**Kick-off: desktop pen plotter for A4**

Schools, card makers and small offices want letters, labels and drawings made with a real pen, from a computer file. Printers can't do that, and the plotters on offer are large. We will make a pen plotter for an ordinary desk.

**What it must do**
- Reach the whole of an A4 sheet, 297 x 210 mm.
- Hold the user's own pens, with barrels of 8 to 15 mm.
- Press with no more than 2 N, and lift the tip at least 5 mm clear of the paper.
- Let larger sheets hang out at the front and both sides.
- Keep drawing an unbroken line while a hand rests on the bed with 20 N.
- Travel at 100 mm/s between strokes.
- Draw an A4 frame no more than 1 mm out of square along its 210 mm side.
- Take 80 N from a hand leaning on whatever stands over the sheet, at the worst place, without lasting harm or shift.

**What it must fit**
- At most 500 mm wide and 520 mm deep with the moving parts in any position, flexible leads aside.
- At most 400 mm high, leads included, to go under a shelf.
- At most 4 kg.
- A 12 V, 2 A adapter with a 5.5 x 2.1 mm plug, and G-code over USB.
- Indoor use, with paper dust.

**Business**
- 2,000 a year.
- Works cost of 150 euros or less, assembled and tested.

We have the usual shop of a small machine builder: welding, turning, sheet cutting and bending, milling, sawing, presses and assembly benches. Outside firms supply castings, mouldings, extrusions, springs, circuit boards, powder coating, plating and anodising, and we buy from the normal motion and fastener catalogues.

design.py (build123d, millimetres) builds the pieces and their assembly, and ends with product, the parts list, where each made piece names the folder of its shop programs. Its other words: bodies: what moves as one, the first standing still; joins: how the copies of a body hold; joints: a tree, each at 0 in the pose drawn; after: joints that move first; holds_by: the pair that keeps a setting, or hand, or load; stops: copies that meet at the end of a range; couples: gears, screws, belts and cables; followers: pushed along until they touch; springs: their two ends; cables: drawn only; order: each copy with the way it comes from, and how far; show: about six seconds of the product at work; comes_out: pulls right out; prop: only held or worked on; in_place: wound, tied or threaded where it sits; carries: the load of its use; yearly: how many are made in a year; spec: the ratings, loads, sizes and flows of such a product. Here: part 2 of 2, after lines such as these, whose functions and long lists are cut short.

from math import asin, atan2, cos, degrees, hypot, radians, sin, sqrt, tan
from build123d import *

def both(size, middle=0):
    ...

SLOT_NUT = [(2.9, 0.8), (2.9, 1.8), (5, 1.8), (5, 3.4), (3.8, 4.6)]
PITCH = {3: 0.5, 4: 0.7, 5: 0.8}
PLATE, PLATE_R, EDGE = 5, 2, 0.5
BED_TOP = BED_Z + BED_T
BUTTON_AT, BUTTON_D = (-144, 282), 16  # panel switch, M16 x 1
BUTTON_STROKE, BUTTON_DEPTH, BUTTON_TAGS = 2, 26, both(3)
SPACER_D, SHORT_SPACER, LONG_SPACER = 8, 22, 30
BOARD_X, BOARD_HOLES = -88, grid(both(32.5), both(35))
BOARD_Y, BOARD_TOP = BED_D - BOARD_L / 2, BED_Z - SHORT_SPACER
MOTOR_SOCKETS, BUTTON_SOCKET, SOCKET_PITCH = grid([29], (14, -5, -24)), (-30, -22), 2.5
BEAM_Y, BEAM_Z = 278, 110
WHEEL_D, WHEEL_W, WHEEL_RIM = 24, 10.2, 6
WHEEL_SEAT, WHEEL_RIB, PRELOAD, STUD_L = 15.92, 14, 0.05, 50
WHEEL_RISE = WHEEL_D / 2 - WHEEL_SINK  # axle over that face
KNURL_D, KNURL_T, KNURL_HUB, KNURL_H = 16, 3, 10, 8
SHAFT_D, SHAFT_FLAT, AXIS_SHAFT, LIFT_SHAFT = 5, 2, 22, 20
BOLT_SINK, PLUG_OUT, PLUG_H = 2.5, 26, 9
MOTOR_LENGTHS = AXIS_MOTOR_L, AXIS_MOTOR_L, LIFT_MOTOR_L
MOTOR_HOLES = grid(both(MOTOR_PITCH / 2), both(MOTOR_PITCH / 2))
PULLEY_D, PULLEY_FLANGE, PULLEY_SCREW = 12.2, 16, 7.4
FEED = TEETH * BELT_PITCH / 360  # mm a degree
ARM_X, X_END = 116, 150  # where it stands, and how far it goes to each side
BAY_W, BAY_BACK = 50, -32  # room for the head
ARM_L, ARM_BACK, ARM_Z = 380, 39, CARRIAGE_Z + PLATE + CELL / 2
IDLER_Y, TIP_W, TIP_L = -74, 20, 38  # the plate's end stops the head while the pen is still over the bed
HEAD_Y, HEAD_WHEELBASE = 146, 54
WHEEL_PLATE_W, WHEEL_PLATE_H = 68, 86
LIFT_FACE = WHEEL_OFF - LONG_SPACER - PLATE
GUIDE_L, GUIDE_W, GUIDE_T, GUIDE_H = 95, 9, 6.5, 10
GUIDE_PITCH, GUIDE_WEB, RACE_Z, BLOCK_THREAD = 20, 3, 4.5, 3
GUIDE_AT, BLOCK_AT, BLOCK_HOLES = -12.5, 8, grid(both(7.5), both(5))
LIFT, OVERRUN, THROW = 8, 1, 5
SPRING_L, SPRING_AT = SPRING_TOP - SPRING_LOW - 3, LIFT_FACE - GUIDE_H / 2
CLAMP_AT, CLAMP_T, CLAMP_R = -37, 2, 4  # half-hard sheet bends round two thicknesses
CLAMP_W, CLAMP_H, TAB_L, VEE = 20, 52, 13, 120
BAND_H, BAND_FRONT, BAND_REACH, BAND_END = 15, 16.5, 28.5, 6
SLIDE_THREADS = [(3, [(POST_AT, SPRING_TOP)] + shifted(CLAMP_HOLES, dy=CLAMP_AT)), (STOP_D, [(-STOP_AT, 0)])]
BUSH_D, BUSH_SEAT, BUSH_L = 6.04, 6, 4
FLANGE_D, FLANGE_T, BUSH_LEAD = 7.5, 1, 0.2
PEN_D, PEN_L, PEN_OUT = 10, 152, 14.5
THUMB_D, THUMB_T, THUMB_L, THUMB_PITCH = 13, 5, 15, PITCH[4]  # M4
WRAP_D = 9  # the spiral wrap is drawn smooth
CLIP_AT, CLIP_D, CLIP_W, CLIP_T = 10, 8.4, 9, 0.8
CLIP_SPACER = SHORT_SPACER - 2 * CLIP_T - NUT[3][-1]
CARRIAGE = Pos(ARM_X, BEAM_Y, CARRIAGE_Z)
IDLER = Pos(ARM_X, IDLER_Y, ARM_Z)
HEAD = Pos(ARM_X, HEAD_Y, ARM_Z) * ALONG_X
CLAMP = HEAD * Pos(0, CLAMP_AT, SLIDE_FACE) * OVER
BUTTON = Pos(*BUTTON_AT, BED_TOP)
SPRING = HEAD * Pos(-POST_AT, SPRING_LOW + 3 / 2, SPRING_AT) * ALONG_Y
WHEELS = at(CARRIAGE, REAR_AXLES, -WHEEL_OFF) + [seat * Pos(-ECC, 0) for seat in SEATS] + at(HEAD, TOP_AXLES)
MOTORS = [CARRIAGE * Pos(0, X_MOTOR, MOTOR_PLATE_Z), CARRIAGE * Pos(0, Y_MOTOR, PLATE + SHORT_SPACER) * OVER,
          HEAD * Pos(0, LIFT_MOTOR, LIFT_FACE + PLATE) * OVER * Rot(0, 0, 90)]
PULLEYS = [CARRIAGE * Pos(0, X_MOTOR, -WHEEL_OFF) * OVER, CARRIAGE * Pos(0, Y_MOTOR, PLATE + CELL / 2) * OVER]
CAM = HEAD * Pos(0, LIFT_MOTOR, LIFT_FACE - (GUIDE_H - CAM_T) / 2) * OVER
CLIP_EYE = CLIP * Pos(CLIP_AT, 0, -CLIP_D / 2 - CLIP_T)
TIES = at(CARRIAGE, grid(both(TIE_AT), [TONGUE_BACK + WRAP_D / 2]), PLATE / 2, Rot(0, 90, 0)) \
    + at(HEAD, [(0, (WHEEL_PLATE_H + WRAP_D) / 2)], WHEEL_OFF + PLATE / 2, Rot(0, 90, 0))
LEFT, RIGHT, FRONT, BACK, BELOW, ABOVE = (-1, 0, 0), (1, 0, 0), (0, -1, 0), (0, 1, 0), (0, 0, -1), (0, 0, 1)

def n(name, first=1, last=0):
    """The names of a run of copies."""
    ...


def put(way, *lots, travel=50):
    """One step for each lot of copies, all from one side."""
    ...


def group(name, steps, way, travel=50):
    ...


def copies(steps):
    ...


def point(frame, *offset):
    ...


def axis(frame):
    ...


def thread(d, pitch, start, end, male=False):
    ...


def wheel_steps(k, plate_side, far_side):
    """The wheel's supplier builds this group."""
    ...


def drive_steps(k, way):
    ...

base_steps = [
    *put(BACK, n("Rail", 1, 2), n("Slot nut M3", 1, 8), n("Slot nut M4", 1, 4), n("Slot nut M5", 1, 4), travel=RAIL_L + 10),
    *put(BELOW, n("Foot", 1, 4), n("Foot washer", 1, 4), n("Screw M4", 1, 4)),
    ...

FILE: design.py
carriage_steps = [
    *put(ABOVE, n("Carriage plate"), n("Arm"), n("Arm screw", 1, 2), n("Short spacer", 4, 7)),
    *group("y drive", drive_steps(2, BELOW), ABOVE),
    *put(BELOW, n("Spacer screw", 1, 4), n("Wheel spacer", 1, 2), n("Eccentric", 1, 2), n("Shim", 8, 11)),
    *[step for k in (1, 2, 3, 4) for step in wheel_steps(k, ABOVE, BELOW)],
    *put(BELOW, n("Rear axle", 1, 2), n("Front axle", 1, 2)), *put(ABOVE, n("Knurled nut", 1, 4)), *put(BELOW, n("Axle nut", 1, 2)),
    *group("x drive", drive_steps(1, ABOVE) + put(ABOVE, n("Motor plate"), n("Motor screw", 1, 4)), BELOW), *put(BELOW, n("Lock nut M5", 5, 6))]

beam_steps = [
    *put(ABOVE, n("Beam")), *group("carriage", carriage_steps, RIGHT, 160),
    *put(LEFT, n("Slot nut M4", 5)), *put(RIGHT, n("Slot nut M4", 6)),
    {"put": n("X belt") + n("X belt bight"), "in_place": "threaded"}, *put(BACK, n("Belt screw", 1, 2))]
slide_steps = [
    *put(RIGHT, n("Pen slide"), n("Lift pin"), n("Upper spring screw")),
    *put(LEFT, n("Lock nut M3", 5), n("Stop screw")),
    *group("clamp", put(RIGHT, n("Pen clamp"), n("Clamp bush"), travel=10), LEFT), *put(LEFT, n("Clamp screw", 1, 2))]
lift_steps = [
    *put(LEFT, n("Lift motor") + n("Lift motor shaft") + n("Short stator bolt", 1, 4), n("Lift plate"), n("Motor screw", 5, 8)),
    *group("cam", put(RIGHT, n("Cam"), n("Home pin")), LEFT), *put(ABOVE, n("Set screw", 3)),
    *put(LEFT, n("Guide rail") + n("Guide block"), n("Guide screw", 1, 3), n("Nut M3", 5), n("Lower spring screw")),
    *group("slide", slide_steps, LEFT), *put(LEFT, n("Block washer", 1, 4), n("Block screw", 1, 4), n("Thumbscrew")), *put(FRONT, n("Pen spring"))]
head_steps = [
    *put(LEFT, n("Wheel plate"), n("Belt horn", 1, 2)), *put(RIGHT, n("Horn screw", 1, 2), n("Head axle", 1, 3)),
    *put(LEFT, n("Wheel spacer", 3, 4), n("Eccentric", 3), n("Shim", 12, 14)),
    *[step for k in (5, 6, 7) for step in wheel_steps(k, RIGHT, LEFT)],
    *put(LEFT, n("Lock nut M5", 1, 3), n("Long spacer", 1, 4)), *group("lift", lift_steps, LEFT),
    *put(LEFT, n("Head screw", 1, 4), travel=70), *put(RIGHT, n("Lock nut M3", 1, 4))]
tip_steps = [
    *put(FRONT, n("Slot nut M4", 7, 8)), *put(ABOVE, n("Tip plate"), n("Screw M4", 5, 6), n("Idler axle")),
    *put(BELOW, n("Idler nut"), n("Shim", 15), n("Idler") + n("Idler inner ring"), n("Lock nut M5", 4))]
anchor_steps = put(RIGHT, n("Belt anchor", 1, 2), n("Anchor screw", 1, 4))

bodies = {
    "frame": n("Bed"), "button": n("Power button"), "idler": n("Idler"), "thumbscrew": n("Thumbscrew"), "pen": n("Pen") + n("Pen cap"),
    **{f"{name} rotor": n("Axis motor shaft", k) + n("Pulley", k) + n("Set screw", k) for k, name in ((1, "x"), (2, "y"))},
    "cam": n("Lift motor shaft") + n("Cam") + n("Home pin") + n("Set screw", 3),
    **{f"wheel {k}": n("Wheel", k) + n("Outer ring", k) + n("Outer ring", k + len(WHEELS)) for k in range(1, len(WHEELS) + 1)},
    "slide": copies(slide_steps) + n("Guide block") + n("Block washer", 1, 4) + n("Block screw", 1, 4)}
taken = sum(bodies.values(), [])
bodies["head"] = [c for c in copies(head_steps + anchor_steps) if c not in taken] + n("Y belt ends", 1, 2) + n("Cable tie", 3)
bodies["carriage"] = [c for c in copies(carriage_steps + tip_steps) if c not in taken] + n("X belt bight") + n("Y belt") + n("Cable tie", 1, 2)

X_RANGE, CAM_RANGE = both(X_END, -ARM_X), (0, 180)
Y_RANGE = (IDLER_Y + TIP_L + sqrt((WHEEL_D / 2) ** 2 - (WHEEL_RISE - PLATE) ** 2) + HEAD_WHEELBASE / 2 - HEAD_Y,
           BEAM_Y + BAY_BACK - WHEEL_PLATE_W / 2 - HEAD_Y)
PEN_FREE = ARM_Z + CLAMP_AT + CLAMP_H / 2 - BED_TOP - LIFT
THUMB_OUT = (BAND_REACH - CLAMP_T - FLANGE_T + BUSH_L - PEN_OUT - PEN_D / 2) / THUMB_PITCH * 360

# The wrapped loops from the base, behind the X motor's path, to the carriage and on to the head, and each motor's lead within them.
# Only the clip and the ties hold them: the loops, 330 and 540 long, hang free, and the points between just give their shape
x_loop = [["frame", point(CLIP_EYE), BACK], ["frame", point(CLIP_EYE, -15, 50, -17), (-0.25, 1, 0.1)],
          ["frame", point(CLIP_EYE, 0, 71, 60), (0.4, -0.1, 1)], ["carriage", point(TIES[0]), (1, 0, -0.8)]]

y_loop = [["carriage", point(TIES[1]), (1, 0, 1.6)], ["carriage", point(CARRIAGE, 40, -10, 80), (-0.1, -1, 0.5)],
          ["head", point(HEAD, -55, 150, 20), (0.45, -1, 0.2)], ["head", point(HEAD, -98, 112, 44), (0.1, 0, -1)],
          ["head", point(TIES[2]), (0, 1, -0.3)], ["head", point(TIES[2], 0, 0, 15), BACK]]
leads = [[["frame", (BOARD_X + x, BOARD_Y + y, BOARD_TOP), ABOVE], ["frame", point(CLIP_EYE, 0, -CLIP_W, 0), BACK], *way,
          [way[-1][0], point(motor, 0, PLUG_OUT, PLUG_H / 2 - length), FRONT]]
         for (x, y), way, motor, length in zip(MOTOR_SOCKETS, (x_loop, x_loop, x_loop + y_loop), MOTORS, MOTOR_LENGTHS)]

wires = [[["frame", point(BUTTON, 0, tag, -BUTTON_DEPTH), RIGHT], ["frame", (BOARD_X + BUTTON_SOCKET[0], BOARD_Y + y, BOARD_TOP), BELOW]]
         for tag, y in zip(BUTTON_TAGS, both(SOCKET_PITCH / 2, BUTTON_SOCKET[1]))]

# Low-strength threadlocker on the set screws, the motor screws, the knurled nuts and the board's nuts
LOCKED = [*zip(n("Set screw", 1, 3), n("Pulley", 1, 2) + n("Cam")), *zip(n("Belt screw", 1, 2), n("Slot nut M4", 5, 6)),
          *zip(n("Knurled nut", 1, 4), n("Rear axle", 1, 2) + n("Front axle", 1, 2)), *zip(n("Nut M3", 1, 4), n("Board screw", 1, 4)),
          *zip(n("Motor screw", 1, 8) + n("Spacer screw", 1, 4), 4 * n("Axis motor", 1) + 4 * n("Lift motor") + 4 * n("Axis motor", 2))]

BLACK = "black anodised"
MADE = [("aluminium 6063-T6", BLACK, "Rail", "Beam", "Arm"), ("aluminium 5052-H32", BLACK, "Bed"),
        ("aluminium 6061-T6", BLACK, "Upright", "Carriage plate", "Motor plate", "Tip plate", "Wheel plate", "Lift plate", "Pen slide", "Belt horn"),
        ("aluminium 6061-T6", "aluminium", "Belt anchor"), ("stainless steel 303", "stainless steel", "Clamp bush"),
        ("stainless steel 304", "stainless steel", "Pen clamp"),  # rolled half hard, yield 760 MPa (ASTM A666)
        ("brass C360", "nickel", "Cam"), ("spring steel", "blackened steel", "Pen spring"), ("FR4", "green plastic", "Board")]
THREADS = {"Clamp bush": [thread(4, THUMB_PITCH, (0, 0, BUSH_L), (0, 0, 0))],
           "Pen slide": [thread(d, PITCH[d], (x, y, PLATE), (x, y, 0)) for d, points in SLIDE_THREADS for x, y in points]}
STANDARD = {
    "Sunk screw": "ISO10642 M3x8", "Board screw": "ISO10642 M3x30", "Screw M4": "ISO7045 M4x10", "Rail screw": "ISO7045 M5x10",
    "Beam screw": "ISO7045 M5x16", "Rear axle": f"ROD M5x{STUD_L}", "Front axle": "ISO4762 M5x30", "Head axle": "ISO7380 M5x30",
    "Motor screw": "ISO7045 M3x8", "Spacer screw": "ISO4762 M3x30", "Anchor screw": "ISO7380 M3x10", "Head screw": "ISO4762 M3x45",
    "Guide screw": "ISO4762 M3x8", "Lower spring screw": "ISO7045 M3x12", "Upper spring screw": "ISO7045 M3x16",
    "Stop screw": "ISO4762 M4x20", "Clamp screw": "ISO7380 M3x6", "Block screw": "ISO7380 M3x8", "Horn screw": "ISO10642 M3x10",
    "Block washer": "ISO7089 M3", "Foot washer": "ISO7089 M4", "Rail washer": "ISO7089 M5",
    "Nut M3": "ISO4032 M3", "Idler nut": "ISO4032 M5", "Axle nut": "ISO4032 M5", "Lock nut M3": "ISO10511 M3", "Lock nut M5": "ISO7040 M5"}
STEEL = {"material": "steel", "finish": "zinc steel"}
AXIS_MOTOR = {"bought": "stepper motor NEMA 17, 42 x 38, 1.8 deg, 1 A, 0.35 N m, for a 12 V driver", **STEEL}
PEN_MOTOR = {"bought": "stepper motor NEMA 17, 42 x 23, 1.8 deg, 0.7 A, 0.13 N m, for a 12 V driver", **STEEL}
MOTOR_CASE = {"finish": "black paint", "threads": [thread(3, PITCH[3], (x, y, 0), (x, y, -7.5)) for x, y in MOTOR_HOLES]}
GUIDE = {"bought": "miniature linear ball guide MGN9C, rail 95", "material": "steel", "finish": "steel"}
SWITCH = {"bought": "latching push button switch 16 mm, 12 V 3 A", "material": "stainless steel", "finish": "stainless steel"}
IDLER_UNIT = {"bought": "GT2 idler pulley with ball bearings, 20 teeth, 18 x 8.6, bore 5", "material": "aluminium", "finish": "aluminium"}
RUBBER, NYLON = {"material": "rubber", "finish": "black rubber"}, {"material": "PA6", "finish": "black plastic", "flexible": True}

product = {
    "name": "A4 cantilever pen plotter",
    "yearly": 2000,
    "pieces": {
        **{name: {"folder": name.lower().replace(" ", "_"), "material": material, "finish": finish, "threads": THREADS.get(name, [])}
           for material, finish, *names in MADE for name in names},
        **{name: {"bought": standard, "finish": "zinc steel"} for name, standard in STANDARD.items()},
        "Wheel": {"bought": "V-slot wheel 24 x 10.2", "material": "acetal (POM)", "finish": "black plastic"},
        **dict.fromkeys(("Inner ring", "Outer ring"), {"bought": "BEARING 625"}),  # the sealed kind, 625-2RS, which comes in the wheel
        "Eccentric": {"bought": "V-slot eccentric spacer, 6 long, hexagon 10, bore 5", **STEEL},
        "Wheel spacer": {"bought": "V-slot spacer 5.1 x 10 x 6", "material": "aluminium", "finish": BLACK},
        **{f"{name} spacer": {"bought": f"nylon spacer 3.4 x 8 x {length:.0f}", "material": "PA6", "finish": "white plastic"}
           for name, length in (("Clip", CLIP_SPACER), ("Short", SHORT_SPACER), ("Long", LONG_SPACER))},
        "Knurled nut": {"bought": "high knurled thumb nut M5, 16 x 8", "material": "steel", "finish": "nickel",
                        "threads": [thread(5, PITCH[5], (0, 0, 0), (0, 0, KNURL_H))]},
        "Thumbscrew": {"bought": "knurled thumbscrew M4x15", "material": "aluminium 6061-T6", "finish": "blue anodised",
                       "threads": [thread(4, THUMB_PITCH, (0, 0, 0), (0, 0, -THUMB_L), True)]},
        "Foot": {"bought": "screw-on rubber foot 20 x 18, for M4", **RUBBER},
        "End cap": {"bought": "push-in end cap for 20 x 20 profile", "material": "TPE", "finish": "black plastic"},
        "Lift pin": {"bought": "ISO2338 4x10"}, "Home pin": {"bought": "ISO2338 3x12"}, "Arm screw": {"bought": "ISO4762 M4x20"},
        "Belt screw": {"bought": "ISO4026 M4x4"}, "Set screw": {"bought": "ISO4026 M3x6"},
        **{f"Slot nut M{d}": {"bought": f"T-slot nut M{d}, 20 series", **STEEL,
                              "threads": [thread(d, PITCH[d], (0, 0, -SLOT_NUT[0][1]), (0, 0, -SLOT_NUT[-1][1]))]} for d in PITCH},
        "Shim": {"bought": "precision shim washer 5x8x1", **STEEL},
        "Idler axle": {"bought": "truss head screw M5x25", **STEEL, "threads": [thread(5, PITCH[5], (0, 0, 0), (0, 0, -25), True)]},
        "Panel nut": {"bought": "panel nut M16x1", **STEEL, "threads": [thread(BUTTON_D, 1, (0, 0, 0), (0, 0, 3))]},
        "Power switch": {**SWITCH, "grams": 12, "threads": [thread(BUTTON_D, 1, (0, 0, 0), (0, 0, -13), True)]},
        "Power button": {**SWITCH, "grams": 2},
        "Axis motor": {**AXIS_MOTOR, **MOTOR_CASE, "grams": 260}, "Axis motor shaft": AXIS_MOTOR, "Long stator bolt": AXIS_MOTOR,
        "Lift motor": {**PEN_MOTOR, **MOTOR_CASE, "grams": 120}, "Lift motor shaft": PEN_MOTOR, "Short stator bolt": PEN_MOTOR,
        "Pulley": {"bought": "GT2 pulley, 20 teeth, bore 5", "material": "aluminium", "finish": "aluminium",
                   "threads": [thread(3, PITCH[3], (0, PULLEY_FLANGE / 2, PULLEY_SCREW), (0, SHAFT_FLAT, PULLEY_SCREW))]},
        "Idler": IDLER_UNIT, "Idler inner ring": {**IDLER_UNIT, **STEEL},
        # Each belt is one length, listed as the part that stands and the part that travels
        **dict.fromkeys(("X belt", "X belt bight"), {"bought": "GT2 toothed belt 5 x 520", **RUBBER}),
        **dict.fromkeys(("Y belt", "Y belt ends"), {"bought": "GT2 toothed belt 5 x 910", **RUBBER}),
        "Guide rail": GUIDE,
        "Guide block": {**GUIDE, "grams": 16, "threads": [thread(3, PITCH[3], (x, y, GUIDE_H), (x, y, GUIDE_H - BLOCK_THREAD)) for x, y in BLOCK_HOLES]},
        "Cable tie": {"bought": "cable tie 2.5 x 80", **NYLON},
        "Cable clip": {"bought": "P-clip cable clamp 8.4, PVC-coated, for M3", "material": "steel", "finish": "black paint"},
        "Pen": {"bought": "gel pen", "material": "PS", "finish": "#2c5c48 plastic", "grams": 8, "prop": True},
        "Pen cap": {"bought": "gel pen", "material": "PS", "finish": "#c4e08a plastic", "grams": 2, "prop": True}},
    "bodies": bodies,
    "joins": [
        *[[f"End cap-{k}", f"Rail-{2 - k % 2}", "press"] for k in (1, 2, 3, 4)],
        *[[ring, f"Wheel-{k % len(WHEELS) + 1}", "press"] for k, ring in enumerate(n("Outer ring", 1, 2 * len(WHEELS)))],
        *[[a, b, "glue"] for a, b in LOCKED], ["Lift pin-1", "Pen slide-1", "press"], ["Clamp bush-1", "Pen clamp-1", "press"],
        ["Home pin-1", "Cam-1", "press"], *[[tie, "Carriage plate-1", "tie"] for tie in n("Cable tie", 1, 2)], ["Cable tie-3", "Wheel plate-1", "tie"]],
    "joints": [
        {"name": "x", "type": "slide", "on": "frame", "moves": "carriage", "at": (ARM_X, BEAM_Y, BEAM_Z), "axis": RIGHT, "range": X_RANGE},
        {"name": "y", "type": "slide", "on": "carriage", "moves": "head", "at": point(HEAD), "axis": BACK, "range": Y_RANGE},
        {"name": "lift", "type": "slide", "on": "head", "moves": "slide", "at": point(HEAD, 0, BLOCK_AT, LIFT_FACE - GUIDE_H / 2), "axis": ABOVE,
         "range": (-LIFT, OVERRUN)},  # without a pen the slide drops the cam's whole stroke
        {"name": "x motor", "type": "hinge", "on": "carriage", "moves": "x rotor", "at": point(PULLEYS[0]), "axis": ABOVE,
         "range": [x / FEED for x in X_RANGE]},
        {"name": "y motor", "type": "hinge", "on": "carriage", "moves": "y rotor", "at": point(PULLEYS[1]), "axis": ABOVE,
         "range": [y / FEED for y in Y_RANGE]},
        {"name": "lift motor", "type": "hinge", "on": "head", "moves": "cam", "at": point(CAM), "axis": LEFT, "range": CAM_RANGE},
        {"name": "idler", "type": "hinge", "on": "carriage", "moves": "idler", "at": point(IDLER), "axis": ABOVE},
        *[{"name": f"wheel {k}", "type": "hinge", "on": "carriage" if k < 5 else "head", "moves": f"wheel {k}", "at": point(wheel), "axis": axis(wheel)}
          for k, wheel in enumerate(WHEELS, 1)],
        {"name": "thumbscrew", "type": "screw", "on": "slide", "moves": "thumbscrew", "at": point(CLAMP, 0, 0, BAND_REACH), "axis": LEFT,
         "pitch": THUMB_PITCH, "range": (0, THUMB_OUT), "comes_out": True},
        {"name": "pen", "type": "slide", "on": "slide", "moves": "pen", "at": point(CLAMP, 0, 0, PEN_OUT), "axis": ABOVE, "range": (-LIFT, PEN_FREE),
         "comes_out": True, "after": {"thumbscrew": 90}, "holds_by": ["Thumbscrew-1", "Pen-1"]},
        {"name": "button", "type": "slide", "on": "frame", "moves": "button", "at": point(BUTTON), "axis": BELOW, "range": (0, BUTTON_STROKE)}],
    "stops": [
        *[{"joint": "x", "at": x, "between": ["Motor plate-1", upright]} for x, upright in zip(X_RANGE, n("Upright", 1, 2))],
        {"joint": "y", "at": Y_RANGE[0], "between": ["Wheel-6", "Tip plate-1"]},
        {"joint": "y", "at": Y_RANGE[1], "between": ["Wheel plate-1", "Carriage plate-1"]},
        *[{"joint": "lift motor", "at": angle, "between": ["Home pin-1", "Lift plate-1"]} for angle in CAM_RANGE],
        {"joint": "lift", "at": -LIFT, "between": ["Pen-1", "Bed-1"]},
        {"joint": "lift", "at": OVERRUN, "between": ["Stop screw-1", "Lift plate-1"]}],
    "couples": [
        # The X belt is open and stands still while the pulley runs along it; the horns ride on one run of the Y belt
        {"follows": "x", "drive": "x motor", "ratio": FEED, "between": ["X belt-1", "Pulley-1"], "belt": "X belt bight-1"},
        {"follows": "y", "drive": "y motor", "ratio": FEED, "between": ["Belt horn-1", "Pulley-2"], "belt": "Y belt-1"},
        {"follows": "idler", "drive": "y motor", "between": ["Idler-1", "Pulley-2"], "belt": "Y belt-1"},
        # The wheels' axles travel and their tracks stand, so they turn the other way from wheels that a slide drives
        *[{"follows": f"wheel {k}", "drive": "x" if k < 5 else "y", "between": [f"Wheel-{k}", "Beam-1" if k < 5 else "Arm-1"], "friction": True}
          for k in range(1, len(WHEELS) + 1)]],
    "followers": [{"joint": "lift", "between": ["Lift pin-1", "Cam-1"], "toward": -1}],
    "springs": [{"copy": "Pen spring-1", "from": ["head", point(SPRING)], "to": ["slide", point(SPRING, 0, 0, SPRING_L)]}],
    "cables": [*[{"d": WRAP_D, "finish": "black plastic", "through": loop} for loop in (x_loop, y_loop)],
               *[{"d": 3.5, "finish": "black rubber", "through": lead} for lead in leads],
               *[{"d": 1.8, "finish": "red plastic", "through": wire} for wire in wires]],
    "order": [
        *base_steps, *group("beam", beam_steps, ABOVE, 100), *put(LEFT, n("Beam screw", 1, 2)), *put(RIGHT, n("Beam screw", 3, 4)),
        # The Y belt's ends are led out through the window as the head goes on, and anchored once the belt lies round the idler
        *group("head", head_steps, FRONT, 260), *tip_steps,
        {"put": n("Y belt") + n("Y belt ends", 1, 2), "in_place": "threaded"}, *anchor_steps,
        {"put": n("Cable tie", 1, 3), "in_place": "tied"}, *put(ABOVE, n("Pen") + n("Pen cap"), travel=100)],
    "show": [
        {"move": {"button": BUTTON_STROKE}, "seconds": 0.2}, {"move": {"button": 0}, "seconds": 0.2},
        {"move": {"lift motor": 175}, "seconds": 0.5},
        {"move": {"x motor": -180 / FEED}, "seconds": 1.3}, {"move": {"y motor": -120 / FEED}, "seconds": 1},
        {"move": {"x motor": 0}, "seconds": 1.3}, {"move": {"y motor": 0}, "seconds": 1},
        {"move": {"lift motor": 0}, "seconds": 0.5}],
    "carries": [{"on": ["Bed-1"], "newtons": 20}],
    "spec": {"volts": 12, "watts": 24, "size": [425, None, 210], "grams": 3600,
             "mates": [["Motor plate-1", "NEMA 17"], ["Lift plate-1", "NEMA 17"]],
             # A stalled motor's pull and a hand on the arm's tip; the motors are rated by their holding torques
             "loads": [{"on": "Idler-1", "newtons": 110, "way": BACK}, {"on": "Tip plate-1", "newtons": 80, "way": BELOW},
                       {"on": "Pen clamp-1", "newtons": 55, "way": RIGHT}],
             "work": [{"drive": "x motor", "by": "motor", "out": "x", "travel": 297, "newtons": 10, "rated": 350},
                      {"drive": "y motor", "by": "motor", "out": "y", "travel": 210, "newtons": 10, "rated": 350},
                      {"drive": "lift motor", "by": "motor", "out": "lift", "travel": LIFT, "newtons": 2, "rated": 130}]},
}
